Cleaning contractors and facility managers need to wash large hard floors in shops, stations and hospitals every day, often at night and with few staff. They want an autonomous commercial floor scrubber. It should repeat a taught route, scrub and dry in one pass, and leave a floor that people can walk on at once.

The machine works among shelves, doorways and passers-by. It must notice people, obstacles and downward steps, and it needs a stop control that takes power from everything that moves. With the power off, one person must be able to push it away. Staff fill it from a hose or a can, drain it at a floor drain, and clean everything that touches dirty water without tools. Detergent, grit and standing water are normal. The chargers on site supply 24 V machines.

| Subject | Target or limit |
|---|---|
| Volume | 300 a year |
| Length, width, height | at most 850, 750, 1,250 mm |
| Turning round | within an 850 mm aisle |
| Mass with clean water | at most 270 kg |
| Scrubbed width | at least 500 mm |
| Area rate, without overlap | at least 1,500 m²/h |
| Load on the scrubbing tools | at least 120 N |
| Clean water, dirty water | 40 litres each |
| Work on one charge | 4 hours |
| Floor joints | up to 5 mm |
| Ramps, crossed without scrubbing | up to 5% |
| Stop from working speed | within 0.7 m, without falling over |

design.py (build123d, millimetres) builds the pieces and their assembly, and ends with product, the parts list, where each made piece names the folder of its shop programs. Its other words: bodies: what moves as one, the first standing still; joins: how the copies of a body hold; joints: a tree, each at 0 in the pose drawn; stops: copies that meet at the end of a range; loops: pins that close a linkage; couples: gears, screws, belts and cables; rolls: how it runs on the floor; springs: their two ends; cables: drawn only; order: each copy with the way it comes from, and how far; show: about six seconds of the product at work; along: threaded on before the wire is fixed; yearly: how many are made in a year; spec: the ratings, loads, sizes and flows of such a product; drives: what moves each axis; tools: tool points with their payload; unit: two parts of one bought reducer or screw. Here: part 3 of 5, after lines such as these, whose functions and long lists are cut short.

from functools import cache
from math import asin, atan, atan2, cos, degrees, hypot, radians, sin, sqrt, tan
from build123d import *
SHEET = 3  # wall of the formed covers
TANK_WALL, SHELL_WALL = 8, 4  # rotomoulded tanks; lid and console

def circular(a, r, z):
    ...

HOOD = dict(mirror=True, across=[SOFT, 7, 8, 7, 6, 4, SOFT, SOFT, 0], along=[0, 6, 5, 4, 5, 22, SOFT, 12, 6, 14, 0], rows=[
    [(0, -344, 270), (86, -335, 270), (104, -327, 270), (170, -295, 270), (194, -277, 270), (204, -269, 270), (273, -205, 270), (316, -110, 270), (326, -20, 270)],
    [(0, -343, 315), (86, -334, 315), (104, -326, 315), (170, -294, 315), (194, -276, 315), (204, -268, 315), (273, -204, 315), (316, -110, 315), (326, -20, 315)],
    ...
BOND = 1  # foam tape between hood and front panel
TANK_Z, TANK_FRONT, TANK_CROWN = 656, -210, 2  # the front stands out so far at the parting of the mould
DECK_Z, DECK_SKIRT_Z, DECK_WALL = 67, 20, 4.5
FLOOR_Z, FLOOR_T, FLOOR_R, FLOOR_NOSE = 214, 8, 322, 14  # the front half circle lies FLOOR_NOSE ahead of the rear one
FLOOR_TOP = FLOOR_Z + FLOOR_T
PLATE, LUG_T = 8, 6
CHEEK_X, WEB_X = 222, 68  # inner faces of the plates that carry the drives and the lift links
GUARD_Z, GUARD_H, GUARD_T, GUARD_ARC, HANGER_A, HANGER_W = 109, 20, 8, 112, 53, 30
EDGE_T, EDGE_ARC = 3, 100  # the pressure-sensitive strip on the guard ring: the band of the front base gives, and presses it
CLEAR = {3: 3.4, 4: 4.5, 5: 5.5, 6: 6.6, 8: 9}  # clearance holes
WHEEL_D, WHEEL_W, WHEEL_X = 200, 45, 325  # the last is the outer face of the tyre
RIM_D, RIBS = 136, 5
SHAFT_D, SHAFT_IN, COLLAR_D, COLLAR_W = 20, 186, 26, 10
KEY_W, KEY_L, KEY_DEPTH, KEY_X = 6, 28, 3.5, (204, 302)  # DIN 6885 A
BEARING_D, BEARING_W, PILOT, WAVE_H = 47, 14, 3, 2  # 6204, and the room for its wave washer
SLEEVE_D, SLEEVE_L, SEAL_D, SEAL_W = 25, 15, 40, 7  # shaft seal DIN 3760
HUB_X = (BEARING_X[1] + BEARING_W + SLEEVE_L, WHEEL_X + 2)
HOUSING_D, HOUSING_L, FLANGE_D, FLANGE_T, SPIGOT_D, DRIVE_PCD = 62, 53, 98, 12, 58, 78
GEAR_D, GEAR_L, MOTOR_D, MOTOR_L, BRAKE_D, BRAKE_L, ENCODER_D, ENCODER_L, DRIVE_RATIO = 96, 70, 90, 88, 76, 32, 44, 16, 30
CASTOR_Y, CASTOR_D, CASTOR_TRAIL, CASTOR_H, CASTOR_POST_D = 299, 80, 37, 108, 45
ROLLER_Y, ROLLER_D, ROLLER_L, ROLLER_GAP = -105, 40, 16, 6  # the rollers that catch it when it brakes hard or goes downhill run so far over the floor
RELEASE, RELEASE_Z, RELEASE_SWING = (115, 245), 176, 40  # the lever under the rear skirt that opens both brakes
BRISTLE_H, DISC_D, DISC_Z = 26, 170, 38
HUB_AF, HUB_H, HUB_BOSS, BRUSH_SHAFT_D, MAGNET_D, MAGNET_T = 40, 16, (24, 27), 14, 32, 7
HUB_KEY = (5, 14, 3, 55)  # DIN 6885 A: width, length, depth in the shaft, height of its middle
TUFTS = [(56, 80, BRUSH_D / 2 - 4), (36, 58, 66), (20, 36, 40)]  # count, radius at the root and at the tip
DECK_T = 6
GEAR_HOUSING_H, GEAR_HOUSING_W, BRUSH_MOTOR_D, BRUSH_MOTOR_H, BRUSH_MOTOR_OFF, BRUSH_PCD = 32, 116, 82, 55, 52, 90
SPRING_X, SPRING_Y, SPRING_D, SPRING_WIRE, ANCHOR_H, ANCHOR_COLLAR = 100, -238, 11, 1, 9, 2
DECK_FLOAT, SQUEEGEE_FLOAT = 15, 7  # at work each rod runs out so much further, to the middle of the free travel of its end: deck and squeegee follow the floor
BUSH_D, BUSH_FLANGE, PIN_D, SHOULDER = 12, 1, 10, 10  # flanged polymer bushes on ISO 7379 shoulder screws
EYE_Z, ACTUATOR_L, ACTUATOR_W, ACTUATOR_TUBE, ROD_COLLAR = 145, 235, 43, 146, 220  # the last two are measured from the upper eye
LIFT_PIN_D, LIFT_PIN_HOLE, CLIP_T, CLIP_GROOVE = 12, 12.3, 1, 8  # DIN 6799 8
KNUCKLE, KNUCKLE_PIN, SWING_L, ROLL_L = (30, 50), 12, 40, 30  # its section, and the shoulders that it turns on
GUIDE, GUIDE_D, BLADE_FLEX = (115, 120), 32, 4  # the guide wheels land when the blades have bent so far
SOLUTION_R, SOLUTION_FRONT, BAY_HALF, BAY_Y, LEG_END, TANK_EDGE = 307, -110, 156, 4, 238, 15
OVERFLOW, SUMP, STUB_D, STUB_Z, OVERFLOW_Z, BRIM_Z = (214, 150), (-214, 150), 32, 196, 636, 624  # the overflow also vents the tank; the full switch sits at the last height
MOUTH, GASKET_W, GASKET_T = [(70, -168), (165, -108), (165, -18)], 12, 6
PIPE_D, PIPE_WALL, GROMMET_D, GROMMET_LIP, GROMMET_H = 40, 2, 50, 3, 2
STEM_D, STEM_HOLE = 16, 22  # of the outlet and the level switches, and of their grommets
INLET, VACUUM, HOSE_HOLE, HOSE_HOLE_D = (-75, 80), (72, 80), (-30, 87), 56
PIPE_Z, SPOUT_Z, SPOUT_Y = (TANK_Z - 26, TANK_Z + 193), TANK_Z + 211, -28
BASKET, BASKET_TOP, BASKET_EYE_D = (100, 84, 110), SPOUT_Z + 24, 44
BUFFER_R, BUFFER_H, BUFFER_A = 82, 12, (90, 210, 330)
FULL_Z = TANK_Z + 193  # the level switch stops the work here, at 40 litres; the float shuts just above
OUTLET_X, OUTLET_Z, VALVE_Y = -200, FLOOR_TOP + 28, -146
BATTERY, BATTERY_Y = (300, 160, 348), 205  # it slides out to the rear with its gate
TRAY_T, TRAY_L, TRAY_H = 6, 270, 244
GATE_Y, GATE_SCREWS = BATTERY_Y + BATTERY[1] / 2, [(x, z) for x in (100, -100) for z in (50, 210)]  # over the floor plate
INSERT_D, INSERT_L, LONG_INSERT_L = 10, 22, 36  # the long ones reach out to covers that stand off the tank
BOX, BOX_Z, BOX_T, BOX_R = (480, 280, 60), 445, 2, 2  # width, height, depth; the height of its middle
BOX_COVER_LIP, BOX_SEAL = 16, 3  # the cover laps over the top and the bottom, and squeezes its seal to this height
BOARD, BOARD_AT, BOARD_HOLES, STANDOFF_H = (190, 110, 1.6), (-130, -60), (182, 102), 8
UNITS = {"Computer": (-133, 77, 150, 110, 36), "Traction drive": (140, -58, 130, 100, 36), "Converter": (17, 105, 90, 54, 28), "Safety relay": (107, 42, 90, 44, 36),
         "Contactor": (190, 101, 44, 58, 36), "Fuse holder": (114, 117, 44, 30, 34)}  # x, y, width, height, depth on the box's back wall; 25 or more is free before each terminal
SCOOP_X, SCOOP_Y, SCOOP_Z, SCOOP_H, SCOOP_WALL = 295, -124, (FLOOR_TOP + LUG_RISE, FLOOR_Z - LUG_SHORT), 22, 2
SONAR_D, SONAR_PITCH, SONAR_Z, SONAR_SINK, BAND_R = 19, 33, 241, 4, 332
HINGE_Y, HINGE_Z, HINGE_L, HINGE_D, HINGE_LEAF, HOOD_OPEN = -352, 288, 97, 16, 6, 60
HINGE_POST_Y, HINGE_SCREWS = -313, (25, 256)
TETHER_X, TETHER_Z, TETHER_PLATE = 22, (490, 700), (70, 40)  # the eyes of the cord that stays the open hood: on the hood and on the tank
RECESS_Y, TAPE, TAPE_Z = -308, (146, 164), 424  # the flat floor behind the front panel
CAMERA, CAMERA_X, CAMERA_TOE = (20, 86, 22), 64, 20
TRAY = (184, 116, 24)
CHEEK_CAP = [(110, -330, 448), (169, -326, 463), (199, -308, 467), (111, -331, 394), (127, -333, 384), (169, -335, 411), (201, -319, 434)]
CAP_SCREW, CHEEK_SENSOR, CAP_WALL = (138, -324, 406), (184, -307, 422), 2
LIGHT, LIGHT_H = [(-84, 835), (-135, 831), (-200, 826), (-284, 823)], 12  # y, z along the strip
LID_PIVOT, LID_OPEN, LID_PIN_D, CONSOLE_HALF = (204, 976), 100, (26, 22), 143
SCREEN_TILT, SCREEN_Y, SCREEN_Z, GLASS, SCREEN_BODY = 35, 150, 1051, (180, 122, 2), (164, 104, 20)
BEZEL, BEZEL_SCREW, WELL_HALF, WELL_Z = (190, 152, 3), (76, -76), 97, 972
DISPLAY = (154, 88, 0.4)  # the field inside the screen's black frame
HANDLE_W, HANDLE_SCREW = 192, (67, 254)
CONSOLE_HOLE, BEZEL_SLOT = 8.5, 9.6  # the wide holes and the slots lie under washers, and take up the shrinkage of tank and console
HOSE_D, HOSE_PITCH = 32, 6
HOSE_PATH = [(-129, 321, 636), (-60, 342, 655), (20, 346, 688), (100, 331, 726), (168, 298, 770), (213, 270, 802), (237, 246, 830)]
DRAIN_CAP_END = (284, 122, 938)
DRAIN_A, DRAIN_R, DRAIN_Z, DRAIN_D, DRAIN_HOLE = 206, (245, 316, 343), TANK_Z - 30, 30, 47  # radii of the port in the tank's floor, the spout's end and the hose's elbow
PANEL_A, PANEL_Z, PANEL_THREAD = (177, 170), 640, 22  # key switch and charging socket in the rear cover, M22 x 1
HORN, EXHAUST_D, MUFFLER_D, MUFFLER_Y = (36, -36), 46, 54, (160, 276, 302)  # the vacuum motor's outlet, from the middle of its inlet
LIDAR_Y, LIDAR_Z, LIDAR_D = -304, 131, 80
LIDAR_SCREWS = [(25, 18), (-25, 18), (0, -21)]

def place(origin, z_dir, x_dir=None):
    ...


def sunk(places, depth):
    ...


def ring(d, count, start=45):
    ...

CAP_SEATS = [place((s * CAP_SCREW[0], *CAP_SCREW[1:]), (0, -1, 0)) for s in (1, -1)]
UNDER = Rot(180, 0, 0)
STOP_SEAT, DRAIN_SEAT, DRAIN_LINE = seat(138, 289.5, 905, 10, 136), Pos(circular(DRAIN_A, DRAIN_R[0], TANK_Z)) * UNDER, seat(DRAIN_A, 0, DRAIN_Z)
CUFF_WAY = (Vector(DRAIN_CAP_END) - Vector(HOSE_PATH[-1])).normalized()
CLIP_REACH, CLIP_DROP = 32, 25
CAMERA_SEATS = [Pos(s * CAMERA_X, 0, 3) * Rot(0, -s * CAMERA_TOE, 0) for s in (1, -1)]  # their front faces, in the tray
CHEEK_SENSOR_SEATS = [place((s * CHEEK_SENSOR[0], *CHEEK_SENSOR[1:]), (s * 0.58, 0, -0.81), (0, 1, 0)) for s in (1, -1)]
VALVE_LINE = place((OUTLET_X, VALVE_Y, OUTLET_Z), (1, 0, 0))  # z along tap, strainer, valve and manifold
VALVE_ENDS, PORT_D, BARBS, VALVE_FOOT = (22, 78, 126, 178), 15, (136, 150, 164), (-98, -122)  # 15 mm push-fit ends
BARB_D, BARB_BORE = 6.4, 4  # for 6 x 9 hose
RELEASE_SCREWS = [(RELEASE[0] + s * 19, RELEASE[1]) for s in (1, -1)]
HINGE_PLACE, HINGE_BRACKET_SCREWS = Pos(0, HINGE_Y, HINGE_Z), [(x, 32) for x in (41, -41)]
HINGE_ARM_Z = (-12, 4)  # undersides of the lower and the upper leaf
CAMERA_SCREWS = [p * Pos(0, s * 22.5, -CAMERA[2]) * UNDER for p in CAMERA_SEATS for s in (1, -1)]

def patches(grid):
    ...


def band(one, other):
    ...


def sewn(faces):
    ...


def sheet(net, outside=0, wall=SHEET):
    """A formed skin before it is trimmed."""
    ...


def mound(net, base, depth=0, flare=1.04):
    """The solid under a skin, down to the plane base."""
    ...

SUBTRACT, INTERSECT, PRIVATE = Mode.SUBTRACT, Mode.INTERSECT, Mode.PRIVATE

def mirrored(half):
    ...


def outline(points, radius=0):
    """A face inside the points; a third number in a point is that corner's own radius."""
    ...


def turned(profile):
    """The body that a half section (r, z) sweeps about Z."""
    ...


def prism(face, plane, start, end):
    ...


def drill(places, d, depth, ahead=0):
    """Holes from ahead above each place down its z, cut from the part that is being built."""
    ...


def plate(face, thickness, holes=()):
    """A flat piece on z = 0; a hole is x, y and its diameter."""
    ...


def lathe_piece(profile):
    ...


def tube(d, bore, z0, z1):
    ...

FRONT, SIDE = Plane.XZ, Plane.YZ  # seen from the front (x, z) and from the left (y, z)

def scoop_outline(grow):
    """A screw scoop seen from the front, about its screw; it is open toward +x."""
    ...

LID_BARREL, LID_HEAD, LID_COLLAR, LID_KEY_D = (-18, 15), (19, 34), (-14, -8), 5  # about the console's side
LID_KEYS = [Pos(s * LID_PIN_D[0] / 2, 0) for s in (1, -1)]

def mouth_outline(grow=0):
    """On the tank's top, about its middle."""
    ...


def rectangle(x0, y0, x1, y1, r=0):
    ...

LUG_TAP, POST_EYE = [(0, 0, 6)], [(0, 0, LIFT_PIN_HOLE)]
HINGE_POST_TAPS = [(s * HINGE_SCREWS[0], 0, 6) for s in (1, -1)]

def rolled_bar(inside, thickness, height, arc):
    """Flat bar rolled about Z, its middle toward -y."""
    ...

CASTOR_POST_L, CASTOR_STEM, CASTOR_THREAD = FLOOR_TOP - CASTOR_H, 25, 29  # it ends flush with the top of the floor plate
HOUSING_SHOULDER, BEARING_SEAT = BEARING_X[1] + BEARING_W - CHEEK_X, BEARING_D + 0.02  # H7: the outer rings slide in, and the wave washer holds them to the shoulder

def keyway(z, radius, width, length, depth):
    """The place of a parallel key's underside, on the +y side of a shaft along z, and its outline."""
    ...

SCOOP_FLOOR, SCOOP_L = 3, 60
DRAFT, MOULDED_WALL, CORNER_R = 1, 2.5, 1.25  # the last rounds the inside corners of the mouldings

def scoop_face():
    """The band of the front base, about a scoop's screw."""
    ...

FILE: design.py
def scoop_body(depth):
    """With half a degree of draft."""
    rim = lambda z: Pos(0, 0, z) * scoop_outline(SCOOP_WALL - depth - (SCOOP_L - z) * tan(radians(DRAFT / 2 + 0.1))).outer_wire()
    with BuildPart() as body:
        add(Solid.make_loft([rim(SCOOP_FLOOR if depth else 0), rim(SCOOP_L + 10)], ruled=True))
        if depth:
            fillet(body.edges().group_by(Axis.Z)[0], CORNER_R)
    return body.part


def make_screw_scoop():
    outer, inner, face = scoop_body(0), scoop_body(SCOOP_WALL), scoop_face()
    with BuildPart() as scoop:
        add(outer)
        add(inner, mode=SUBTRACT)
        add(face, mode=INTERSECT)
        drill([Pos()], CLEAR[6], 0, SCOOP_FLOOR)
    return scoop.part


@cache
def hood_body(depth):
    """With a flange over the rim, which is trimmed off."""
    flange = [(0.9 * x, y + 14, z + 30) for x, y, z in HOOD["rows"][-1]]
    return mound(dict(HOOD, along=HOOD["along"][:-1] + [2, 0], rows=HOOD["rows"] + [flange]), FRONT.offset(-20), depth, 1.1)


CHEEK_SENSOR_SIZE, WELL_D = (13, 32, 12), 13


def cheek_body(depth):
    """Before it is cut to the hood; its top lies in the hood's cheek."""
    a, b, c, d, e, f, g = CHEEK_CAP
    front = outline([(a[0], 490, 0), (d[0], d[2], 6), (e[0], e[2], 10), (f[0], f[2], 30), (g[0] + 2, g[2], 5), (c[0] + 4, 490, 0)])
    section = lambda y: FRONT.offset(-y) * offset(front, (y + 300) * tan(radians(DRAFT)) - depth, kind=Kind.INTERSECTION, mode=PRIVATE).face().outer_wire()
    plan = lambda z, p, q, r: Pos(0, 0, z) * outline([(100, -250, 0), (100, p + depth, 0), (b[0] - depth / 4, q + depth, 8), (212, r + 1.15 * depth, 0), (212, -250, 0)]).outer_wire()
    walls, face = Solid.make_loft([section(-350), section(-255)], ruled=True), Solid.make_loft([plan(380, -332, -340, -322), plan(476, -330, -323, -297)], ruled=True)
    well = CAP_SEATS[0] * Solid.make_cone(WELL_D / 2 + depth, WELL_D / 2 + depth + 0.6, 30, Plane.XY.offset(-depth))
    with BuildPart() as body:
        add(walls.split(Plane((*b[:2], b[2] - 2 - depth), z_dir=(-0.1, -0.03, 1)), Keep.BOTTOM))
        if depth:  # the inside corners are rounded
            fillet(body.faces().sort_by(Axis.Z)[-1].edges().sort_by(Axis.Y)[1:-1], depth)
        for solid, mode, r in ((face, INTERSECT, depth / 2), (well, SUBTRACT, depth / 4)):
            add(solid, mode=mode)
            if depth:
                fillet(body.edges(Select.NEW), r)
    return body.part.solid()


@cache
def cheek_envelope():
    return max((cheek_body(0) - hood_body(-0.2)).solids(), key=lambda s: s.volume)


def sensor_window(out):
    """Through the cap's slanted wall, out so far."""
    w, l, h = CHEEK_SENSOR_SIZE
    return CHEEK_SENSOR_SEATS[0] * prism(rectangle(-w / 2 - 0.1, -l / 2 - 0.1, w / 2 + 0.1, l / 2 + 0.1), Plane.XY, -2.5, out)


@cache
def make_left_cheek_cap():
    outer, inner, window = cheek_envelope(), cheek_body(CAP_WALL), sensor_window(3)
    with BuildPart() as piece:
        add(outer)
        add([inner, window], mode=SUBTRACT)
        drill(CAP_SEATS[:1], CLEAR[6], 6)
    return piece.part


def make_right_cheek_cap():
    return mirror(make_left_cheek_cap(), Plane.YZ)


BRACKET_Z = HINGE_ARM_Z[1] + HINGE_LEAF


def make_hinge_bracket():
    with BuildPart() as bracket:
        add(prism(rectangle(-50, 16, 50, 44, 4), Plane.XY, BRACKET_Z, 34))
        add(HINGE_PLACE.inverse() * hood_body(SHEET + 0.05), mode=INTERSECT)
        drill([Pos(*p, BRACKET_Z) * UNDER for p in HINGE_BRACKET_SCREWS], 6, 11)
    return bracket.part


def make_tether_plate():
    return plate(rectangle(-TETHER_PLATE[0] / 2, -TETHER_PLATE[1] / 2, TETHER_PLATE[0] / 2, TETHER_PLATE[1] / 2, 6), PLATE, LUG_TAP)


TRAY_WALL, TRAY_R = 3, 1.5  # the last rounds its inside corners


def tray_body(depth):
    """The hollow (depth 0) or the outside: the cameras stand on slopes either side of a raised field."""
    w, h, _ = TRAY
    seat = lambda x: tuple((CAMERA_SEATS[0] * Pos(x, 0, -CAMERA[2] - depth)).position)[::2]
    half = [(46 - 0.6 * depth, -6 - depth, TRAY_R + TRAY_WALL - depth), (*seat(-15 - 0.8 * depth), 2 * TRAY_R + depth), (*seat(40), 0), (w, 10, 0)]
    with BuildPart() as body:
        with BuildSketch():
            RectangleRounded(w - 2 * (5 - depth), h - 2 * (7 - depth), 11 + depth)
        extrude(amount=-40, taper=2 * DRAFT)
        add(prism(outline(half + [(-x, z, r) for x, z, r in half[::-1]]), FRONT, -h, h), mode=INTERSECT)
        fillet([e for e in body.edges(Select.NEW) if e.center().Z < -1], TRAY_R + depth / 2)
    return body.part


def tray_envelope():
    outer = tray_body(TRAY_WALL)
    with BuildPart() as tray:
        with BuildSketch():
            RectangleRounded(*TRAY[:2], 16)
        extrude(amount=-TRAY_WALL)
        add(outer)
        fillet(tray.faces().filter_by(Plane.XY).sort_by(Axis.Z)[-2].inner_wires()[0].edges(), TRAY_R)
    return tray.part


TRAY_HOLES = [(sunk(CAMERA_SCREWS, -TRAY_WALL), CLEAR[3]), ([p * UNDER for p in sunk(CAMERA_SEATS, CAMERA[2] + TRAY_WALL)], 13)]


def make_camera_tray():
    """Its flange lies on z = 0."""
    outer, inner = tray_envelope(), tray_body(0)
    with BuildPart() as tray:
        add(outer)
        add(inner, mode=SUBTRACT)
        for places, d in TRAY_HOLES:
            drill(places, d, TRAY_WALL + 0.5, 1)
    return tray.part


def make_screen_bezel():
    with BuildSketch() as shape:
        add(rectangle(-BEZEL[0] / 2, 66 - BEZEL[1], BEZEL[0] / 2, 66, 6))
        RectangleRounded(SCREEN_BODY[0] + 1, SCREEN_BODY[1] + 1, 3, mode=SUBTRACT)
        with Locations([(s * BEZEL_SCREW[0], BEZEL_SCREW[1]) for s in (1, -1)]):
            SlotOverall(BEZEL_SLOT, CLEAR[6], mode=SUBTRACT)
    return plate(shape.sketch, BEZEL[2])


HANDLE_FOOT, HANDLE_FRONT, HANDLE_LEDGE, HANDLE_RIBS = 3, -16, (87, 14), (18, 38)  # each side steps in to this x above this height, and has two ribs there
SIDE_RIB_Y, TIGHT_R, RIB_R = 3.5, 1, 0.6  # the inner ribs meet the flat of each ledge; the radii in narrow corners and at the roots of ribs
GRIP_LINE = [(24, 42), (100, 14)]  # y, z of the sloping grip
GRIP_PLACE = Pos(0, HANDLE_SCREW[1], WELL_Z) * Location(Plane(Vector(0, *GRIP_LINE[0]) * 0.45 + Vector(0, *GRIP_LINE[1]) * 0.55, (1, 0, 0), (0, GRIP_LINE[0][1] - GRIP_LINE[1][1], GRIP_LINE[1][0] - GRIP_LINE[0][0])))


def handle_body(depth):
    """About the middle between its screws: a wedge with a hollow for the fingers in front of the grip."""
    inset = lambda face: offset(face, -depth, mode=PRIVATE).face() if depth else face
    side = inset(outline([(-30, -10, 0), (100, -10, 0), (*GRIP_LINE[1], 0), (*GRIP_LINE[0], 30), (-30, 34, 0)]))
    plan = inset(outline([(-HANDLE_W / 2, HANDLE_FRONT, 22), (HANDLE_W / 2, HANDLE_FRONT, 22), (HANDLE_W / 2, 60, 10), (HANDLE_W / 2 - 26, 83, 20), (26 - HANDLE_W / 2, 83, 20), (-HANDLE_W / 2, 60, 10)]))
    wells = [Pos(s * HANDLE_SCREW[0], 0, 0 if depth else HANDLE_FOOT) * Solid.make_cone(WELL_D / 2 + depth, WELL_D / 2 + 1 + depth, 50) for s in (1, -1)]
    rib = outline([(-0.6, -10), (0.6, -10), (1.2, 50), (-1.2, 50)])  # from each screw's well to the front wall and the side wall
    ribs = [Pos(s * HANDLE_SCREW[0], y) * prism(rib, plane, *sorted((0, reach))) for s in (1, -1) for y, plane, reach in ((0, FRONT, 30), (SIDE_RIB_Y, SIDE, 40 * s))]
    (x, z), lean = HANDLE_LEDGE, 2 * DRAFT
    ledge = extrude(RectangleRounded(30 + 2 * depth, 54 + 2 * depth, 4 + depth, mode=PRIVATE).face(), 40, dir=(0, 0, 1), taper=-lean, mode=PRIVATE).solid()
    ledges = [Pos(s * (x + 15), 24, z - depth) * ledge.fillet(CORNER_R + depth, ledge.edges().group_by(Axis.Z)[0]) for s in (1, -1)]
    fins = [Pos(s * (x + 1.5), y, z - 1) * Rectangle(9, 2.4, mode=PRIVATE).face() for s in (1, -1) for y in HANDLE_RIBS]
    with BuildPart() as handle:
        extrude(plan, 50, dir=(0, 0, 1), taper=2 * DRAFT)
        add(prism(side, SIDE, -HANDLE_W, HANDLE_W), mode=INTERSECT)
        fillet([e for e in handle.edges() if e.center().Z > 15 and abs((e % 0.5).Z) < 0.5 and not (abs(e.center().X) < 1 and 0 < e.center().Y < 60)], CORNER_R if depth else 3)
        with BuildSketch(Plane.XY.offset(50)):
            with Locations((0, 28)):
                RectangleRounded(128 + 2 * depth, 44 + 2 * depth, 18 + depth)
        extrude(amount=-40 - depth, taper=12, mode=SUBTRACT)
        if depth:
            fillet(handle.edges(Select.NEW), CORNER_R)
        fillet(handle.faces().filter_by(Plane.XY).sort_by(Axis.Z)[1].edges(), CORNER_R + depth)
        if depth:
            for solids, r in ((ledges, TIGHT_R), (wells, TIGHT_R), (ribs, RIB_R)):
                add(solids, mode=SUBTRACT)
                fillet([e for e in handle.edges(Select.NEW) if e.center().Z > 1], r)
        else:
            add(ledges + wells, mode=SUBTRACT)
            extrude(fins, 16, dir=(0, 0, 1), taper=DRAFT)
            fillet(handle.edges(Select.NEW), RIB_R)
    return handle.part


def make_handle():
    outer, inner = handle_body(0), handle_body(MOULDED_WALL)
    with BuildPart() as handle:
        add(outer)
        add(inner, mode=SUBTRACT)
        drill([Pos(s * HANDLE_SCREW[0], 0, HANDLE_FOOT) for s in (1, -1)], CLEAR[6], HANDLE_FOOT)
    return handle.part


# ---------------------------------------------------------------- Standard parts
SCREW_HEADS = {"ISO7380": {3: (5.7, 1.65), 4: (7.6, 2.2), 5: (9.5, 2.75), 6: (10.5, 3.3), 8: (14, 4.4)}, "ISO4762": {3: (5.5, 3), 5: (8.5, 5), 6: (10, 6), 8: (13, 8)}}
KEY_AF = {"ISO7380": {3: 2, 4: 2.5, 5: 3, 6: 4, 8: 5}, "ISO4762": {3: 2.5, 5: 4, 6: 5, 8: 6}, "ISO10642": {5: 3}}


def hexagon(af):
    return RegularPolygon(af / 2, 6, major_radius=False, mode=PRIVATE).face()


def socketed(profile, af, z, depth):
    socket = prism(hexagon(af), Plane.XY, z - depth, z + 1)
    with BuildPart() as screw:
        add(turned(profile))
        add(socket, mode=SUBTRACT)
    return screw.part


@cache
def make_screw(kind="ISO7380", d=6, length=10):
    shank = [(0, -length), (d / 2, -length)]
    if kind == "ISO10642":
        return socketed(shank + [(d / 2, -0.62 * d), (1.12 * d, 0), (0, 0)], KEY_AF[kind][d], 0, d / 2.5)
    head, h = SCREW_HEADS[kind][d]
    crown = [(head / 2, h * 0.7, h * 0.5), (d * 0.42, h)] if kind == "ISO7380" else [(head / 2, h, d / 10)]
    return socketed(shank + [(d / 2, 0), (head / 2, 0)] + crown + [(0, h)], KEY_AF[kind][d], h, h * 0.6)


SHOULDER_SCREWS = {10: (8, 13, 16, 7, 5), 12: (10, 16, 18, 9, 6)}  # ISO 7379: thread and its length, head and its height, key


def make_shoulder_screw(d=PIN_D, length=SHOULDER):
    (m, threaded, head, h, key), r = SHOULDER_SCREWS[d], d / 2 - 0.02
    return socketed([(0, -threaded), (m / 2, -threaded), (m / 2, 0), (r, 0), (r, length), (head / 2, length), (head / 2, length + h, 1), (0, length + h)], key, length + h, 4)


def make_bush(d=PIN_D):
    r, outside = d / 2 + 0.02, (d + BUSH_D - PIN_D) / 2 + 0.04
    return lathe_piece([(r, -BUSH_FLANGE), (d / 2 + 4, -BUSH_FLANGE), (d / 2 + 4, 0), (outside, 0), (outside, PLATE), (r, PLATE)])


def make_wave_washer():
    """Three waves, 3.5 high when free; they are drawn pressed, 0.1 into the pilot and the outer ring."""
    t, swing = 0.5, (WAVE_H + 0.2 - 0.5) / 2
    low, high = ([[Vector(r * cos(radians(a)), r * sin(radians(a)), (WAVE_H + s * t) / 2 + swing * cos(radians(3 * a))) for a in range(0, 361, 15)] for r in (20, 21.6, 23.2)] for s in (-1, 1))
    return unit([sewn(patches(low) + patches(high) + band(low[0], high[0]) + band(low[-1], high[-1]))])


GUIDE_NUT = 6.8


def make_guide_nut():
    return unit([prism(hexagon(13), Plane.XY, 0, GUIDE_NUT)], [rod(HERE, 8, 0, GUIDE_NUT)])


def make_ring(d=16, bore=8.4, height=1.6):
    return lathe_piece(tube(d, bore, 0, height))


def make_nut():
    return unit([prism(hexagon(10), Plane.XY, 0, 5.2), rod(HERE, 9, 5.2, 7)], [rod(HERE, 6, 0, 7)])


def make_clip():
    with BuildPart() as clip:
        add(make_ring(16, CLIP_GROOVE, CLIP_T))
        with Locations((8, 0, 0)):
            Box(16, 6.8, 4, mode=SUBTRACT)
    return clip.part


def make_key(width=KEY_W, length=KEY_L):
    return plate(SlotOverall(length, width, mode=PRIVATE).face(), width)


PILLAR_L = BOX[2] + BOX_SEAL - BOX_T


def make_board_rest():
    return lathe_piece([(0, BOX_T), (6, BOX_T), (6, BOX_T + 1.5), (3, BOX_T + 1.5), (3, STANDOFF_H), (0, STANDOFF_H)])


def make_box_pillar():
    """Its stud holds the box to the tank, and its head carries the cover."""
    return unit([prism(hexagon(13), Plane.XY, 0, PILLAR_L), rod(HERE, 6, -12, 0)], [rod(HERE, 6, PILLAR_L - 12, PILLAR_L)])


def make_box_seal():
    """Pushed over the rim of the box; the cover squeezes its foam by a quarter."""
    frame = lambda grow, z0, z1: block(-BOX[0] / 2 - grow, -BOX[1] / 2 - grow, z0, BOX[0] / 2 + grow, BOX[1] / 2 + grow, z1)
    return unit([frame(1.5, -6, BOX_SEAL + 1)], [frame(0, -6, 0) - frame(-BOX_T, -6, 0), frame(-BOX_T - 3, -6, 6)])


INSERT_THREAD, SQUEEZE = 14, 0.4  # a tank's grommet is squeezed so much by its hole, and so much by its pipe
GRIP = 0.2  # fittings in plastic are so much larger than their holes; their knurls, splines and ribs bite deeper and are left out


def make_insert(length=INSERT_L):
    return lathe_piece([(0, -length), ((INSERT_D + GRIP) / 2, -length), ((INSERT_D + GRIP) / 2, 0), (3, 0), (3, -INSERT_THREAD), (0, -INSERT_THREAD)])


def make_heat_insert():
    return lathe_piece(tube(6, 5, -9, 0))


def make_grommet(hole=GROMMET_D, bore=PIPE_D, wall=TANK_WALL, squeeze=SQUEEZE):
    """Its outer lip lies on z = 0."""
    r, lip, inside = hole / 2 + squeeze, hole / 2 + GROMMET_LIP, bore / 2 - squeeze
    return lathe_piece([(inside, GROMMET_H), (lip, GROMMET_H, 1), (lip, 0), (r, 0), (r, -wall), (lip - 1, -wall), (r - 1, -wall - 2), (inside, -wall - 2)])


def block(x0, y0, z0, x1, y1, z1, r=0):
    return prism(rectangle(x0, y0, x1, y1, r), Plane.XY, z0, z1)


def rod(p, d, z0, z1):
    """A cylinder along the z of the place p."""
    return p * Solid.make_cylinder(d / 2, z1 - z0, Plane.XY.offset(z0))


def unit(solids, less=()):
    """A bought unit, from its outside shapes."""
    with BuildPart() as piece:
        add(list(solids))
        if less:
            add(list(less), mode=SUBTRACT)
    return piece.part


HERE, ACROSS = Pos(), place((0, 0, 0), (1, 0, 0))


def hub_bore(z0, z1):
    return [rod(HERE, SHAFT_D + 0.04, z0, z1), block(-KEY_W / 2, 0, z0, KEY_W / 2, SHAFT_D / 2 + 2.8, z1)]


# ---------------------------------------------------------------- Traction gearmotor, about its mounting face
MOTOR_END = -GEAR_L - MOTOR_L
DRIVE_SCREWS = [Pos(p) for p in ring(DRIVE_PCD, 4)]


def make_gearbox():
    case = turned([(6.05, -GEAR_L), (GEAR_D / 2, -GEAR_L, 3), (GEAR_D / 2, 0, 1), (BEARING_SEAT / 2 - 0.02, 0), (BEARING_SEAT / 2 - 0.02, PILOT), (20, PILOT), (20, 0), (15.05, 0),
                   (15.05, -8), (30, -8), (30, -52.1), (6.05, -52.1)])
    return unit([case], [rod(p, 8, -20, 0) for p in DRIVE_SCREWS])


def make_gearbox_output():
    return unit([turned([(0, -43), (6.5, -43), (6.5, -52), (29, -52), (29, -8.1), (15, -8.1), (15, -1), (0, -1)])], hub_bore(SHAFT_IN - CHEEK_X - 2, 0))


def make_traction_stator():
    case = turned([(6.05, MOTOR_END), (MOTOR_D / 2, MOTOR_END, 3), (MOTOR_D / 2, -GEAR_L), (6.05, -GEAR_L), (6.05, -GEAR_L - 8), (26.5, -GEAR_L - 8), (26.5, MOTOR_END + 8), (6.05, MOTOR_END + 8)])
    return unit([case, block(-16, 40, -GEAR_L - 44, 16, 60, -GEAR_L - 12, 3)])


def make_traction_rotor():
    return unit([rod(HERE, 12, MOTOR_END - BRAKE_L - 8, -44), rod(HERE, 52, MOTOR_END + 8.1, -GEAR_L - 8.1)])


def make_traction_brake():
    return unit([turned([(6.5, MOTOR_END), (BRAKE_D / 2, MOTOR_END), (BRAKE_D / 2, MOTOR_END - BRAKE_L, 2), (6.5, MOTOR_END - BRAKE_L)]), block(-4, 30, MOTOR_END - 14, 4, 56, MOTOR_END - 9)])


def make_traction_encoder():
    end = MOTOR_END - BRAKE_L
    return unit([turned([(0, end - ENCODER_L), (ENCODER_D / 2, end - ENCODER_L, 2), (ENCODER_D / 2, end), (6.5, end), (6.5, end - 9), (0, end - 9)]), block(-6, 18, end - 14, 6, 30, end - 2)])


def make_shaft_seal():
    return lathe_piece([(SLEEVE_D / 2, 0), (SEAL_D / 2 + 0.1, 0), (SEAL_D / 2 + 0.1, SEAL_W), (SLEEVE_D / 2 + 1.5, SEAL_W), (SLEEVE_D / 2, SEAL_W - 3)])


# ---------------------------------------------------------------- Wheels and castor
def make_rim():
    """About the inner face of its hub."""
    r, inner, face, hub = RIM_D / 2, WHEEL_X - WHEEL_W - HUB_X[0], WHEEL_X - HUB_X[0], HUB_X[1] - HUB_X[0]
    dish = turned([(0, 0), (20, 0), (20, face - 16, 4), (r - 5, face - 16, 3), (r - 5, inner), (r, inner), (r, face), (r - 3, face), (r - 4, face - 4), (21, face - 4), (20, hub), (0, hub)])
    ribs = [Rot(0, 0, 360 * k / RIBS) * Pos(16, 8) * Rot(0, 0, -20) * prism(outline([(-3, face - 5), (3, face - 5), (1.5, face), (-1.5, face)]), SIDE, 0, 50) for k in range(RIBS)]
    return unit([dish] + ribs, hub_bore(0, hub))


def make_tyre():
    return lathe_piece([(RIM_D / 2, 0), (WHEEL_D / 2, 0, 4), (WHEEL_D / 2, WHEEL_W, 4), (RIM_D / 2, WHEEL_W)])


CASTOR_NECK = 10


def make_castor_head():
    return unit([rod(HERE, 12, -28, CASTOR_STEM), prism(hexagon(41), Plane.XY, -CASTOR_NECK, 0), rod(HERE, 20, -22, -19)])


CASTOR_AXLE = Pos(0, CASTOR_TRAIL, CASTOR_D / 2 - CASTOR_H) * ACROSS


def make_castor_fork():
    z = CASTOR_AXLE.position.Z
    web = prism(outline([(-20, -22, 0), (22, -22, 0), (CASTOR_TRAIL + 18, z - 14, 12), (CASTOR_TRAIL - 14, z - 14, 10)]), SIDE, -3.9, 3.9)
    return unit([rod(HERE, 50, -25, -CASTOR_NECK - 0.1), web], [rod(HERE, 12.1, -29, 0), rod(HERE, 20.2, -22.1, -18.9), rod(CASTOR_AXLE, 12.1, -5, 5)])


def make_castor_wheels():
    half = [(6, 4), (CASTOR_D / 2, 4, 5), (CASTOR_D / 2, 27, 5), (26, 27), (24, 24), (0, 24)]
    return lathe_piece([(r, -z, *rest) for r, z, *rest in half[::-1]] + half)


def make_roller():
    return lathe_piece([(KNUCKLE_PIN / 2 + 0.05, 0.2), (ROLLER_D / 2, 0.2, 4), (ROLLER_D / 2, ROLLER_L - 0.2, 4), (KNUCKLE_PIN / 2 + 0.05, ROLLER_L - 0.2)])


GUIDE_STEM = (23, 64)  # over the wheel's axle


def make_guide_fork():
    arch = outline(mirrored([(7.3, 19), (7.3, -7), (10, -7), (10, GUIDE_STEM[0])]))
    return unit([prism(arch, FRONT, -8, 8), rod(ACROSS, 6, -10, 10), rod(HERE, 8, *GUIDE_STEM)])


def make_guide_wheel():
    return lathe_piece([(3.05, -7), (GUIDE_D / 2, -7, 4), (GUIDE_D / 2, 7, 4), (3.05, 7)])


RELEASE_FLANGE = 4


def make_release_base():
    """About the lever's pivot. It holds the detent and the switch; both Bowden cables leave it toward the front."""
    high = FLOOR_Z - RELEASE_Z
    return unit([block(-26, -20, high - RELEASE_FLANGE, 26, 20, high, 5), block(-12, -34, -12, 12, 16, high, 3)],
                [block(-4.2, -14, -12, 4.2, 16, 14), rod(ACROSS, 8.1, -9.1, 9.1)] + [rod(Pos(x - RELEASE[0], 0), CLEAR[6], high - RELEASE_FLANGE, high) for x, y in RELEASE_SCREWS])


def make_release_lever():
    return unit([rod(ACROSS, 8, -9, 9), rod(ACROSS, 20, -4, 4), block(-4, -6, -60, 4, 6, 0), rod(Pos(0, 0, -64) * ACROSS, 18, -18, 18)])


# ---------------------------------------------------------------- Brush drives and brushes
BRUSH_MOTOR = Pos(0, -BRUSH_MOTOR_OFF, GEAR_HOUSING_H + 6)
BRUSH_SCREWS = [Pos(p) for p in ring(BRUSH_PCD, 4)]


def make_brush_gearbox():
    w = GEAR_HOUSING_W / 2
    plan = outline(mirrored([(16, w), (34, 52), (38, 44), (54, 32), (w, 10), (w, -14), (52, -34), (36, -48), (34, -66), (30, -80), (12, -86)]), 2)
    return unit([prism(plan, Plane.XY, 0, GEAR_HOUSING_H - 12), prism(offset(plan, 1, mode=PRIVATE).face(), Plane.XY, GEAR_HOUSING_H - 12, GEAR_HOUSING_H), rod(BRUSH_MOTOR, BRUSH_MOTOR_D + 2, -20, 0)],
                [rod(HERE, 20.1, 0, 26), rod(HERE, 30, 7.9, 18.1)] + [rod(p, 6, 0, 14) for p in BRUSH_SCREWS])


def make_brush_motor():
    return unit([turned([(0, 0), (BRUSH_MOTOR_D / 2, 0), (BRUSH_MOTOR_D / 2, BRUSH_MOTOR_H - 3), (BRUSH_MOTOR_D / 2 - 3, BRUSH_MOTOR_H), (0, BRUSH_MOTOR_H)]), block(-9, 36, 22, 9, 56, 38, 2)])


BRUSH_SHAFT_END, BRUSH_SHOULDER = DISC_Z + MAGNET_T + 0.5 - DECK_Z, DISC_Z + HUB_BOSS[1] - DECK_Z
BRUSH_KEY = keyway(HUB_KEY[3] - DECK_Z, BRUSH_SHAFT_D / 2, *HUB_KEY[:3])


def make_brush_shaft():
    shaft = turned([(2.5, BRUSH_SHAFT_END), (BRUSH_SHAFT_D / 2, BRUSH_SHAFT_END), (BRUSH_SHAFT_D / 2, BRUSH_SHOULDER), (10, BRUSH_SHOULDER), (10, 8), (14, 8), (14, 18), (10, 18), (10, 25),
                    (0, 25), (0, BRUSH_SHAFT_END + 16), (2.5, BRUSH_SHAFT_END + 16)])
    return unit([shaft], [prism(BRUSH_KEY[1], Plane(BRUSH_KEY[0]), 0, HUB_KEY[0])])


def make_magnet():
    return lathe_piece([(5.7, 0), (MAGNET_D / 2, 0), (MAGNET_D / 2, MAGNET_T), (2.75, MAGNET_T), (2.75, 3.05), (5.7, 0.1)])


def make_brush_disc():
    body = turned([(0, BRISTLE_H + 1), (DISC_D / 2, BRISTLE_H + 1), (DISC_D / 2, DISC_Z, 2), (30, DISC_Z), (28, DISC_Z + 14), (0, DISC_Z + 14)])
    return unit([body], [Rot(0, 0, 90) * prism(hexagon(HUB_AF + 0.4), Plane.XY, DISC_Z, 60), rod(HERE, 34, DISC_Z - 2, 60)] + [rod(Pos(p), 9, 20, 40) for p in ring(140, 12)])


def make_bristles():
    tufts = [Rot(0, 0, 360 * k / count) * Solid.make_loft([Wire.make_circle(4, Plane((tip, 0, 0))), Wire.make_circle(2.5, Plane((root, 0, BRISTLE_H)))], ruled=True)
             for count, root, tip in TUFTS for k in range(count)]
    return unit([turned(tube(DISC_D - 2, 60, BRISTLE_H, BRISTLE_H + 1))] + tufts, [rod(Pos(p), 9, BRISTLE_H, 40) for p in ring(140, 12)])


def make_spring_anchor():
    """The spring's hook goes through its eye."""
    return unit([rod(HERE, 6, -DECK_T, 0), prism(hexagon(SPRING_D), Plane.XY, 0, ANCHOR_COLLAR), rod(HERE, SPRING_D - 2 * SPRING_WIRE, 0, ANCHOR_H)], [rod(Pos(0, 0, ANCHOR_H - 3.5) * ACROSS, 3, -5, 5)])


def make_nozzle():
    return unit([rod(HERE, 8, -DECK_T - 2, 0), rod(HERE, BARB_D, 0, 24), rod(HERE, 12, 0, 5), prism(hexagon(11), Plane.XY, 5, 10)], [rod(HERE, BARB_BORE, -9, 25)])


# ---------------------------------------------------------------- Lift actuator, about its upper eye
def make_actuator_case():
    w = ACTUATOR_W / 2
    return unit([block(-w, -20, -50, w, 56, -14, 6), prism(outline([(-13, -15, 0), (13, -15, 0), (13, 13), (-13, 13)], 12.5), SIDE, -w, w), rod(HERE, 30, -ACTUATOR_TUBE, -50), rod(Pos(0, 36), 36, -105, -50)],
                [rod(ACROSS, LIFT_PIN_D + 0.1, -w, w), rod(HERE, 20.1, -ACTUATOR_TUBE, -44.9)])


ROD_END = 2 * DECK_FLOAT - ROD_COLLAR


def make_actuator_rod():
    return unit([rod(HERE, 20, ROD_END, -85)], [rod(HERE, 12.1, ROD_END, ROD_END + 4), rod(HERE, 16.1, ROD_END + 4, ROD_END + 14 + 2 * DECK_FLOAT)])


def make_rod_end():
    """It hangs in the rod by its head, and slides up into it: the actuator lifts, and never pushes."""
    eye = Pos(0, 0, -ACTUATOR_L) * ACROSS
    return unit([rod(HERE, 12, 10 - ACTUATOR_L, ROD_END + 4), rod(HERE, 16, ROD_END + 4, ROD_END + 14), rod(HERE, 30, -ROD_COLLAR - 2, -ROD_COLLAR), rod(eye, 25, -10.5, 10.5)], [rod(eye, LIFT_PIN_D + 0.06, -11, 11)])


def make_knob():
    return unit([rod(HERE, 8, -PLATE - 14, 0), rod(HERE, 18, 0, 14), rod(HERE, 36, 14, 26)], [rod(Pos(p), 12, 14, 26) for p in ring(42, 6)])


# ---------------------------------------------------------------- Water and vacuum
def make_outlet_elbow():
    """On the valve line; its x points to the tank."""
    reach = SOLUTION_FRONT - VALVE_Y
    return unit([rod(ACROSS, 22, -11, reach - 6), rod(ACROSS, 30, reach - 6, reach - GROMMET_H), rod(ACROSS, STEM_D, 0, reach + TANK_WALL + 4), rod(HERE, 20, 0, VALVE_ENDS[0])],
                [rod(ACROSS, 11, -6, reach + TANK_WALL + 4), rod(HERE, 10, 0, 9), rod(HERE, PORT_D, 9, VALVE_ENDS[0])])


def inline(k, *more):
    """A push-fit body between two of the valve line's ends, with a stem into the one before."""
    start, end = VALVE_ENDS[k:k + 2]
    return [rod(HERE, PORT_D, start - 12, start), rod(HERE, 24, start, end), *more], [rod(HERE, 11, start - 12, end - 13)] + ([rod(HERE, PORT_D, end - 13, end)] if k < 2 else [])


AHEAD = place((0, 0, 0), (-1, 0, 0))


def make_strainer():
    return unit(*inline(0, rod(Pos(0, 0, 50) * AHEAD, 22, 0, 30), block(-4, 0, 26, 4, 22, 34), block(-22, 18, 26, 6, 23, 34)))


def make_solenoid_valve():
    foot = VALVE_LINE.inverse() * Pos(*VALVE_FOOT, FLOOR_TOP)
    y, z = foot.position.Y, foot.position.Z
    solids, less = inline(1, block(-14, 8, z - 11, 14, 38, z + 11), block(-10, y, z - 12, 10, 0, z + 12), block(0, y, z - 12, 33, y + 4, z + 12))
    return unit(solids, less + [rod(foot, CLEAR[6], 0, 4)])


def make_manifold():
    barbs = [Pos(0, 0, z) * AHEAD for z in BARBS]
    solids, less = inline(2, *(rod(p, BARB_D, 0, 26) for p in barbs))
    return unit(solids, less + [rod(p, BARB_BORE, 0, 26) for p in barbs])


def make_level_sensor():
    return unit([rod(HERE, STEM_D, -24, GROMMET_H), prism(hexagon(22), Plane.XY, GROMMET_H, 8), rod(HERE, 10, 8, 16)])


VACUUM_D, VACUUM_LUG, VACUUM_BOSS, COOLING_Z = 145, 4, 7, -156


def make_vacuum_motor():
    """About its inlet face; the air leaves by the tangential horn. Its cooling air goes in by the slots and out by the spigot below."""
    body = turned([(23, VACUUM_BOSS), (52, VACUUM_BOSS), (54, 0), (VACUUM_D / 2, 0, 5), (VACUUM_D / 2, -58, 5), (42, -62), (42, -136, 8), (19, -136), (19, COOLING_Z), (16, COOLING_Z), (16, -120), (0, -120),
                   (0, -24), (23, -24)])
    slots = [Rot(0, 0, a) * block(36, -8, -84, 44, 8, -70) for a in range(0, 360, 45)]
    lugs = [Rot(0, 0, a) * block(60, -10, -VACUUM_LUG, BUFFER_R + 9, 10, 0, 3) for a in BUFFER_A]
    horn = place((HORN[0], 0, HORN[1]), (0, 1, 0))
    return unit([body, rod(horn, 40, 0, 100), block(-12, -52, -110, 12, -38, -92)] + lugs,
                [rod(Rot(0, 0, a) * Pos(BUFFER_R, 0), CLEAR[6], -VACUUM_LUG, 0) for a in BUFFER_A] + [rod(horn, 34, 0, 100), rod(HERE, 110, -46, -22)] + slots)


def make_muffler():
    start, shoulder, end = MUFFLER_Y
    return lathe_piece([((PIPE_D - GRIP) / 2, start), (23, start), (23, start + 16), (MUFFLER_D / 2, start + 22), (MUFFLER_D / 2, shoulder), (PIPE_D / 2, shoulder + 6), (PIPE_D / 2, end), (17, end),
                        (17, start + 21), ((PIPE_D - GRIP) / 2, start + 21)])


def make_buffer():
    return unit([rod(HERE, 18, -BUFFER_H, 0), rod(HERE, 6, 0, 10)], [rod(HERE, 6, -BUFFER_H, 8 - BUFFER_H)])


SOCKET_L = 15

def make_inlet_elbow():
    """About the top of the inlet pipe; the basket leans on the apron under the spout."""
    corner, reach = SPOUT_Z - PIPE_Z[1], INLET[1] - SPOUT_Y
    ahead = place((0, 0, corner), (0, -1, 0))
    return unit([rod(HERE, PIPE_D + 6, -SOCKET_L, corner + PIPE_D / 2 + 3), rod(ahead, PIPE_D, 0, reach + 6), rod(ahead, BASKET_EYE_D - 0.4, reach + 3, reach + 6), rod(ahead, PIPE_D + 6, reach - 4, reach),
                 block(-23, -reach, corner - 60, 23, 4 - reach, corner), block(-23, -reach - 1.3, corner - 60, 23, -reach, corner - 54)],
                [rod(HERE, PIPE_D - 4, 0, corner + PIPE_D / 2 - 2), rod(ahead, PIPE_D - 6, 0, reach + 6), rod(HERE, PIPE_D - GRIP, -SOCKET_L, 0)])


FLOAT_D, FLOAT_RISE, FLOAT_SEAT_D, CAGE_D = 54, 50, 34, 68
CAGE_Y, ARM_Y, ARM_Z, FLOAT_SEAT_Z = -84, -40, PIPE_Z[1] + 11, FULL_Z + 25  # the float valve hangs in the tank's mouth, and pulls off its arm for rinsing
FLOAT_Z = FLOAT_SEAT_Z - sqrt(FLOAT_D ** 2 - FLOAT_SEAT_D ** 2) / 2 - FLOAT_RISE


def make_suction_elbow():
    """About the top of the standpipe."""
    corner, reach = ARM_Z - PIPE_Z[1], VACUUM[1] - ARM_Y
    ahead = place((0, 0, corner), (0, -1, 0))
    return unit([rod(HERE, PIPE_D + 6, -SOCKET_L - 10, corner + PIPE_D / 2 + 1), rod(ahead, PIPE_D - 4, 0, reach)],
                [rod(HERE, PIPE_D - 4, 0, corner + PIPE_D / 2 - 2), rod(ahead, PIPE_D - 8, 0, reach), rod(HERE, PIPE_D - GRIP, -SOCKET_L - 10, 0)])


def make_float_cage():
    """About its seat. The ball rests well under it, low in the windows by which the air comes in, so that only water lifts it."""
    rest, back = FLOAT_Z - FLOAT_D / 2 - FLOAT_SEAT_Z, ARM_Y - CAGE_Y
    windows = [Rot(0, 0, a) * block(-40, -11, rest + 6, 40, 11, -5) for a in (0, 60, 120)]
    socket = place((0, back, ARM_Z - FLOAT_SEAT_Z), (0, 1, 0))
    return unit([rod(HERE, CAGE_D, rest - 3, 3), block(-28, -28, 0, 28, back + 2, 19, 10), block(-22, 26, -36, 22, back + 2, 10), rod(socket, PIPE_D + 1, 0, SOCKET_L)],
                [rod(HERE, FLOAT_D + 0.6, rest, 0), rod(HERE, FLOAT_SEAT_D, 0, 4), rod(HERE, 16, rest - 3, rest) - rod(HERE, 8, rest - 3, rest) - block(-2, -9, rest - 3, 2, 9, rest),
                 block(-25, -25, 3, 25, back - 1, 16.5, 8), block(-19, 30, -33, 19, back - 1, 4), rod(socket, PIPE_D - 8, -2, 0), rod(socket, PIPE_D - 4 - GRIP, 0, SOCKET_L)]
                + [w & rod(HERE, CAGE_D + 1, rest, 0) - block(-22, 26, -36, 22, back, 0) for w in windows])


def make_float_ball():
    with BuildPart() as ball:
        Sphere(FLOAT_D / 2)
    return ball.part


def make_mouth_seal():
    """Pushed over the rim of the tank's mouth; the lid squeezes its foam by a third."""
    ring_at = lambda grow, z0, z1: prism(mouth_outline(grow), Plane.XY, z0, z1)
    return unit([ring_at(GASKET_W, 0, GASKET_T), ring_at(0, -TANK_WALL, 0), ring_at(3, -TANK_WALL - 2, -TANK_WALL)], [ring_at(-3, -10, 10)])


SUMP_THREAD = 14


def make_sump_boss():
    """About the underside of the tank; it ends flush with the floor inside, so that the tank runs empty."""
    end = FLOOR_TOP - STUB_Z
    return lathe_piece([(10, -TANK_WALL), (STUB_D / 2, -TANK_WALL), (STUB_D / 2, 0), (20, 0), (20, 3), (STUB_D / 2, 3), (STUB_D / 2, end), (12, end), (12, end - SUMP_THREAD), (10, end - SUMP_THREAD)])


def make_sump_plug():
    return unit([rod(HERE, 24, 2 - SUMP_THREAD, 0), rod(HERE, 34, 0, 6), block(-17, -3, 6, 17, 3, 22, 2)])


def make_pipe_clip():
    foot = -CLIP_DROP
    along = place((0, 0, 0), (0, 1, 0))
    return unit([rod(along, PIPE_D + 3, -8, 8), block(6, -8, foot, CLIP_REACH + 8, 8, foot + 2), block(6, -8, foot, 9, 8, -16)], [rod(along, PIPE_D, -8, 8), rod(Pos(CLIP_REACH, 0), CLEAR[6], foot, foot + 2)])


# ---------------------------------------------------------------- Drain hose
HOSE_START = Vector(HOSE_PATH[0]) - circular(DRAIN_A, DRAIN_R[2], DRAIN_Z)


def hose_line():
    return Edge.make_spline([Vector(p) for p in HOSE_PATH], tangents=[HOSE_START, CUFF_WAY])


def make_drain_hose():
    line = hose_line()
    count = 2 * round(line.length / HOSE_PITCH)
    stations = [Plane(place(line @ (k / count), line % (k / count))) for k in range(count + 1)]
    ribs, bore = [Wire.make_circle(HOSE_D / 2 - 2.5 * (k % 2), p) for k, p in enumerate(stations)], [Wire.make_circle(HOSE_D / 2 - 4.5, p) for p in stations]
    walls = [face for rings in (ribs, bore) for face in Shell.make_loft(rings, ruled=True).faces()]
    return unit([sewn(walls + [Face(ribs[k], [bore[k]]) for k in (0, -1)])])


DRAIN_THREAD = (36, 14)


def make_drain_spout():
    """Its flange is welded to the tank, and its stem ends flush with the floor inside, so that the tank runs empty."""
    port, end, drop = *DRAIN_R[:2], TANK_Z - DRAIN_Z
    return unit([rod(DRAIN_SEAT, PIPE_D, -TANK_WALL, drop + 20), rod(DRAIN_SEAT, PIPE_D + 20, 0, 4), rod(DRAIN_LINE, DRAIN_THREAD[0], port, end)],
                [rod(DRAIN_SEAT, PIPE_D - 8, -TANK_WALL, drop + 15), rod(DRAIN_LINE, DRAIN_D - 6, port, end)])


def make_drain_elbow():
    """Its union nut and the washer in it are drawn in one with it"""
    out, (end, corner), (m, deep) = place(HOSE_PATH[0], HOSE_START), DRAIN_R[1:], DRAIN_THREAD
    return unit([rod(DRAIN_LINE, m + 8, end - deep, end + 10), rod(DRAIN_LINE, DRAIN_D, end, corner + DRAIN_D / 2), rod(out, DRAIN_D - 1, -HOSE_START.length, 0)],
                [rod(DRAIN_LINE, m, end - deep, end), rod(DRAIN_LINE, DRAIN_D - 6, end, corner + DRAIN_D / 2 - 2.5), rod(out, HOSE_D - 9, -HOSE_START.length, 0)])


CUFF_L = (Vector(DRAIN_CAP_END) - Vector(HOSE_PATH[-1])).length


def make_drain_cuff():
    r = PIPE_D / 2
    body = turned([(11.5, 0), (r + 1, 0, 2), (r + 1, 22), (r, 24), (r, 96), (r + 3, 98), (r + 3, 108), (r + 1, 110), (r + 1, CUFF_L - 52), (r + 2, CUFF_L - 50), (r - 2, CUFF_L - 20, 6), (0, CUFF_L - 20), (0, 100), (11.5, 100)])
    return unit([body, block(-3, -12, CUFF_L - 22, 3, 12, CUFF_L, 2)])


# ---------------------------------------------------------------- Hinges
def sector(r, start, end, z0, z1):
    face = outline([(0, 0)] + [(r * cos(radians(start + (end - start) * k / 8)), r * sin(radians(start + (end - start) * k / 8))) for k in range(9)])
    return prism(face, Plane.XY, z0, z1)


def make_lower_leaf():
    """About the hinge pin, whose dog runs in a pocket that stops the hood."""
    half, z, back = HINGE_L / 2, HINGE_ARM_Z[0], HINGE_POST_Y - HINGE_Y
    drop = HINGE_SCREWS[1] - HINGE_Z
    ribs = [block(x - 1, -7, z, x + 1, 0, z + 3.5) for x in range(-42, 43, 12)]
    return unit([rod(ACROSS, HINGE_D, -half, -0.1), block(-half, -4, z, half, 7, z + 3.5), block(-half, -3, z, -0.1, 5, -5), block(-34, 7, z, 34, back, z + HINGE_LEAF - 2.5),
                 block(-34, back - HINGE_LEAF, drop - 10, 34, back, z)] + ribs,
                [rod(ACROSS, 8.1, -40.1, 0), ACROSS * sector(6.5, 0, 30 + HOOD_OPEN, -30.1, -19.9)] + [rod(place((x, back, drop), (0, -1, 0)), CLEAR[6], 0, HINGE_LEAF) for x, y, d in HINGE_POST_TAPS])


def make_upper_leaf():
    half, z = HINGE_L / 2, HINGE_ARM_Z[1]
    ribs = [block(x - 1, 1, 8.5, x + 1, 6, 13) for x in range(-42, 43, 12)]
    return unit([rod(ACROSS, HINGE_D, 0, half), rod(ACROSS, 8, -40, 0), ACROSS * sector(6.3, 0, 30, -30, -20), block(-half, 8.2, z, half, 44, BRACKET_Z), block(-half, 4, 8.5, half, 9, 14),
                 block(0, 2, 2, half, 9, 9)] + ribs, [rod(Pos(p), CLEAR[5], z, BRACKET_Z) for p in HINGE_BRACKET_SCREWS])


EYE_UP, EYE_D = 12, 18


def make_eye_screw():
    eye = Pos(0, 0, EYE_UP) * ACROSS
    return unit([rod(HERE, 6, -PLATE + 0.5, 0), rod(HERE, 12, 0, 5), rod(eye, EYE_D, -2.5, 2.5)], [rod(eye, 10, -3, 3)])


def make_lid_barrel():
    """The friction of the two hinges is over three times the lid's own moment. Two ribs key the barrel in the console's boss."""
    return unit([rod(HERE, LID_PIN_D[0] + GRIP, *LID_BARREL)] + [rod(p, LID_KEY_D, LID_BARREL[0], 0) for p in LID_KEYS],
                [rod(HERE, 10.02, LID_COLLAR[0], LID_BARREL[1]), rod(HERE, 13.1, LID_COLLAR[0] - 0.1, LID_COLLAR[1] + 0.1)])


def make_lid_pin():
    return unit([prism(hexagon(LID_PIN_D[1] + GRIP), Plane.XY, *LID_HEAD), rod(HERE, 10, LID_COLLAR[0], LID_HEAD[0]), rod(HERE, 13, *LID_COLLAR)])


# ---------------------------------------------------------------- Electrics and sensors
TERMINALS = [(x, -10, BATTERY[2] + 14) for x in (-26, -48)]  # in the face of its sealed two-pole plug
BATTERY_SOCKETS = [(x, y, BATTERY[2] + 10) for x, y in ((14, 0), (42, 0), (14, -24))]  # of its management board: for the key switch, for charging, and for CAN and the charger's pilot
BATTERY_TAPS = [place((x, BATTERY[1] / 2, z - TRAY_T), (0, 1, 0)) for x, z in GATE_SCREWS]


def make_battery():
    w, l, h = BATTERY
    return unit([prism(rectangle(-l / 2, 0, l / 2, h, 8), SIDE, -w / 2, w / 2), block(2, -24, h, 56, 0, h + 20, 3), block(-62, -10, h, -12, 40, h + 26, 4)],
                [rod(p, 8, -14, 0) for p in BATTERY_TAPS])


PANEL_GASKET, PANEL_NUT, PANEL_BACK = (-0.6, 2.4), (-8.33, -3.33), -40  # about the cover's face


def panel_fitting(bore):
    """A bezel on a threaded barrel."""
    r, face = PANEL_THREAD / 2, PANEL_GASKET[1]
    return [(0, PANEL_BACK), (r - 1.5, PANEL_BACK), (r - 1.5, -14), (r, -14), (r, face), (15, face), (15, face + 3, 1.5), (bore / 2, face + 3), (bore / 2, -10), (0, -10)]


def make_key_switch():
    return unit([turned(panel_fitting(14.1))], [rod(HERE, 17, -10, -7.9)])


def make_key_barrel():
    return unit([rod(HERE, 14, -9.9, 5), rod(HERE, 16.8, -9.9, -8)], [block(-1, -4, -6, 1, 4, 5)])


def make_charging_socket():
    """Its contacts lie deep in their holes: two for the current, and two pilots, without which the management board keeps them dead."""
    contacts = [rod(Pos(x, y), d, -26, -10) for x, y, d in ((4, -1.5, 4), (-4, -1.5, 4), (2.5, 4.5, 1.5), (-2.5, 4.5, 1.5))]
    return unit([turned(panel_fitting(18)), block(-1.5, -9.5, -10, 1.5, -7, 0)], contacts)


def make_grip_sensor():
    """Inside the grip. By hand the robot drives only while it is held."""
    return unit([block(-45, -6, -MOULDED_WALL - 3, 45, 6, -MOULDED_WALL, 2)])


def make_socket_cap():
    face = PANEL_GASKET[1] + 3
    return lathe_piece([(0, 1), (9.2, 1), (9.2, face), (15, face), (15, face + 3, 1.5), (0, face + 3)])


def make_safety_edge():
    return rolled_bar(FLOOR_R + GUARD_T, EDGE_T, GUARD_H, EDGE_ARC)


UNIT_EAR = 3


def make_box_unit(name="Computer"):
    x, y, w, h, depth = UNITS[name]
    ears = [Pos(s * (w / 2 - 5), s * (h / 2 - 5)) for s in (1, -1)]
    return unit([block(-w / 2, -h / 2, 0, w / 2, h / 2, depth, 2)], [p * block(-6, -6, UNIT_EAR, 6, 6, depth) for p in ears] + [rod(p, CLEAR[3], 0, UNIT_EAR) for p in ears])


def make_lidar():
    """It hangs under the floor plate, head down."""
    h, r = FLOOR_Z - LIDAR_Z, LIDAR_D / 2
    body = turned([(0, -h), (r - 2, -h, 8), (r - 1, 34 - h, 6), (r - 6, 38 - h), (r - 6, 42 - h), (r, 42 - h), (r, 0), (0, 0)])
    return unit([body, rod(place((0, 0, -24), (-1, 0, 0)), 14, 0, r + 10)], [rod(Pos(p), 5, -12, 0) for p in LIDAR_SCREWS])


SONAR_L = 11


def make_sonar_pair():
    heads = [Pos(s * SONAR_PITCH / 2, 0) for s in (1, -1)]
    bezel = prism(SlotCenterToCenter(SONAR_PITCH, SONAR_D + 3, mode=PRIVATE).face(), Plane.XY, 0, 1)
    return unit([bezel] + [rod(p, SONAR_D - 0.1, -SONAR_L, 3) for p in heads], [p * turned(tube(16, 14.5, 2, 3)) for p in heads])


def make_camera():
    w, h, depth = CAMERA
    body = prism(SlotOverall(h, w, rotation=90, mode=PRIVATE).face(), Plane.XY, -depth, 0)
    lenses = [rod(Pos(0, y), d, -1, 0) for y, d in [(32, 7), (16, 9), (-8, 12), (-30, 9)]]
    return unit([body], lenses + [rod(Pos(0, s * 22.5), 3, -depth, 6 - depth) for s in (1, -1)])


def make_cheek_sensor():
    w, l, h = CHEEK_SENSOR_SIZE
    return unit([block(-w / 2, -l / 2, -h - 0.5, w / 2, l / 2, -0.5)], [block(1 - w / 2, 1 - l / 2, -3.5, w / 2 - 1, l / 2 - 1, 0, 1)])


def light_outline():
    ends = [(LIGHT[0][0] + 6, LIGHT[0][1]), (LIGHT[-1][0] - 6, LIGHT[-1][1])]
    return outline([(*ends[0], 2)] + [(y, z + LIGHT_H / 2, 4) for y, z in LIGHT] + [(*ends[1], 2)] + [(y, z - LIGHT_H / 2, 4) for y, z in LIGHT[::-1]])


@cache
def make_left_light():
    edge = light_outline()
    with BuildPart() as light:
        add(sheet(HOOD, -2, 1.98))
        add(prism(edge, SIDE, 120, 400), mode=INTERSECT)
    return light.part


def make_right_light():
    return mirror(make_left_light(), Plane.YZ)


def make_foam_tape():
    return plate(rectangle(-TAPE[0] / 2, -TAPE[1] / 2, TAPE[0] / 2, TAPE[1] / 2), BOND)


def make_screen():
    """About the face of the bezel."""
    return unit([block(-GLASS[0] / 2, -GLASS[1] / 2, 0, GLASS[0] / 2, GLASS[1] / 2, GLASS[2], 3), block(-SCREEN_BODY[0] / 2, -SCREEN_BODY[1] / 2, -SCREEN_BODY[2], SCREEN_BODY[0] / 2, SCREEN_BODY[1] / 2, 0, 3)],
                [block(-DISPLAY[0] / 2, -DISPLAY[1] / 2, GLASS[2] - DISPLAY[2], DISPLAY[0] / 2, DISPLAY[1] / 2, GLASS[2])])


STOP_H = 14


def make_stop_body():
    return unit([rod(HERE, 30, 0, STOP_H), rod(HERE, 6, -10, 0)], [rod(HERE, 16.1, 3, STOP_H), rod(HERE, 20, 3, 9.1)])


def make_stop_button():
    return lathe_piece([(0, 7), (9.8, 7), (9.8, 9), (8, 9), (8, STOP_H + 5), (12, STOP_H + 5), (20, STOP_H + 11), (20, STOP_H + 15, 2), (0, STOP_H + 18)])
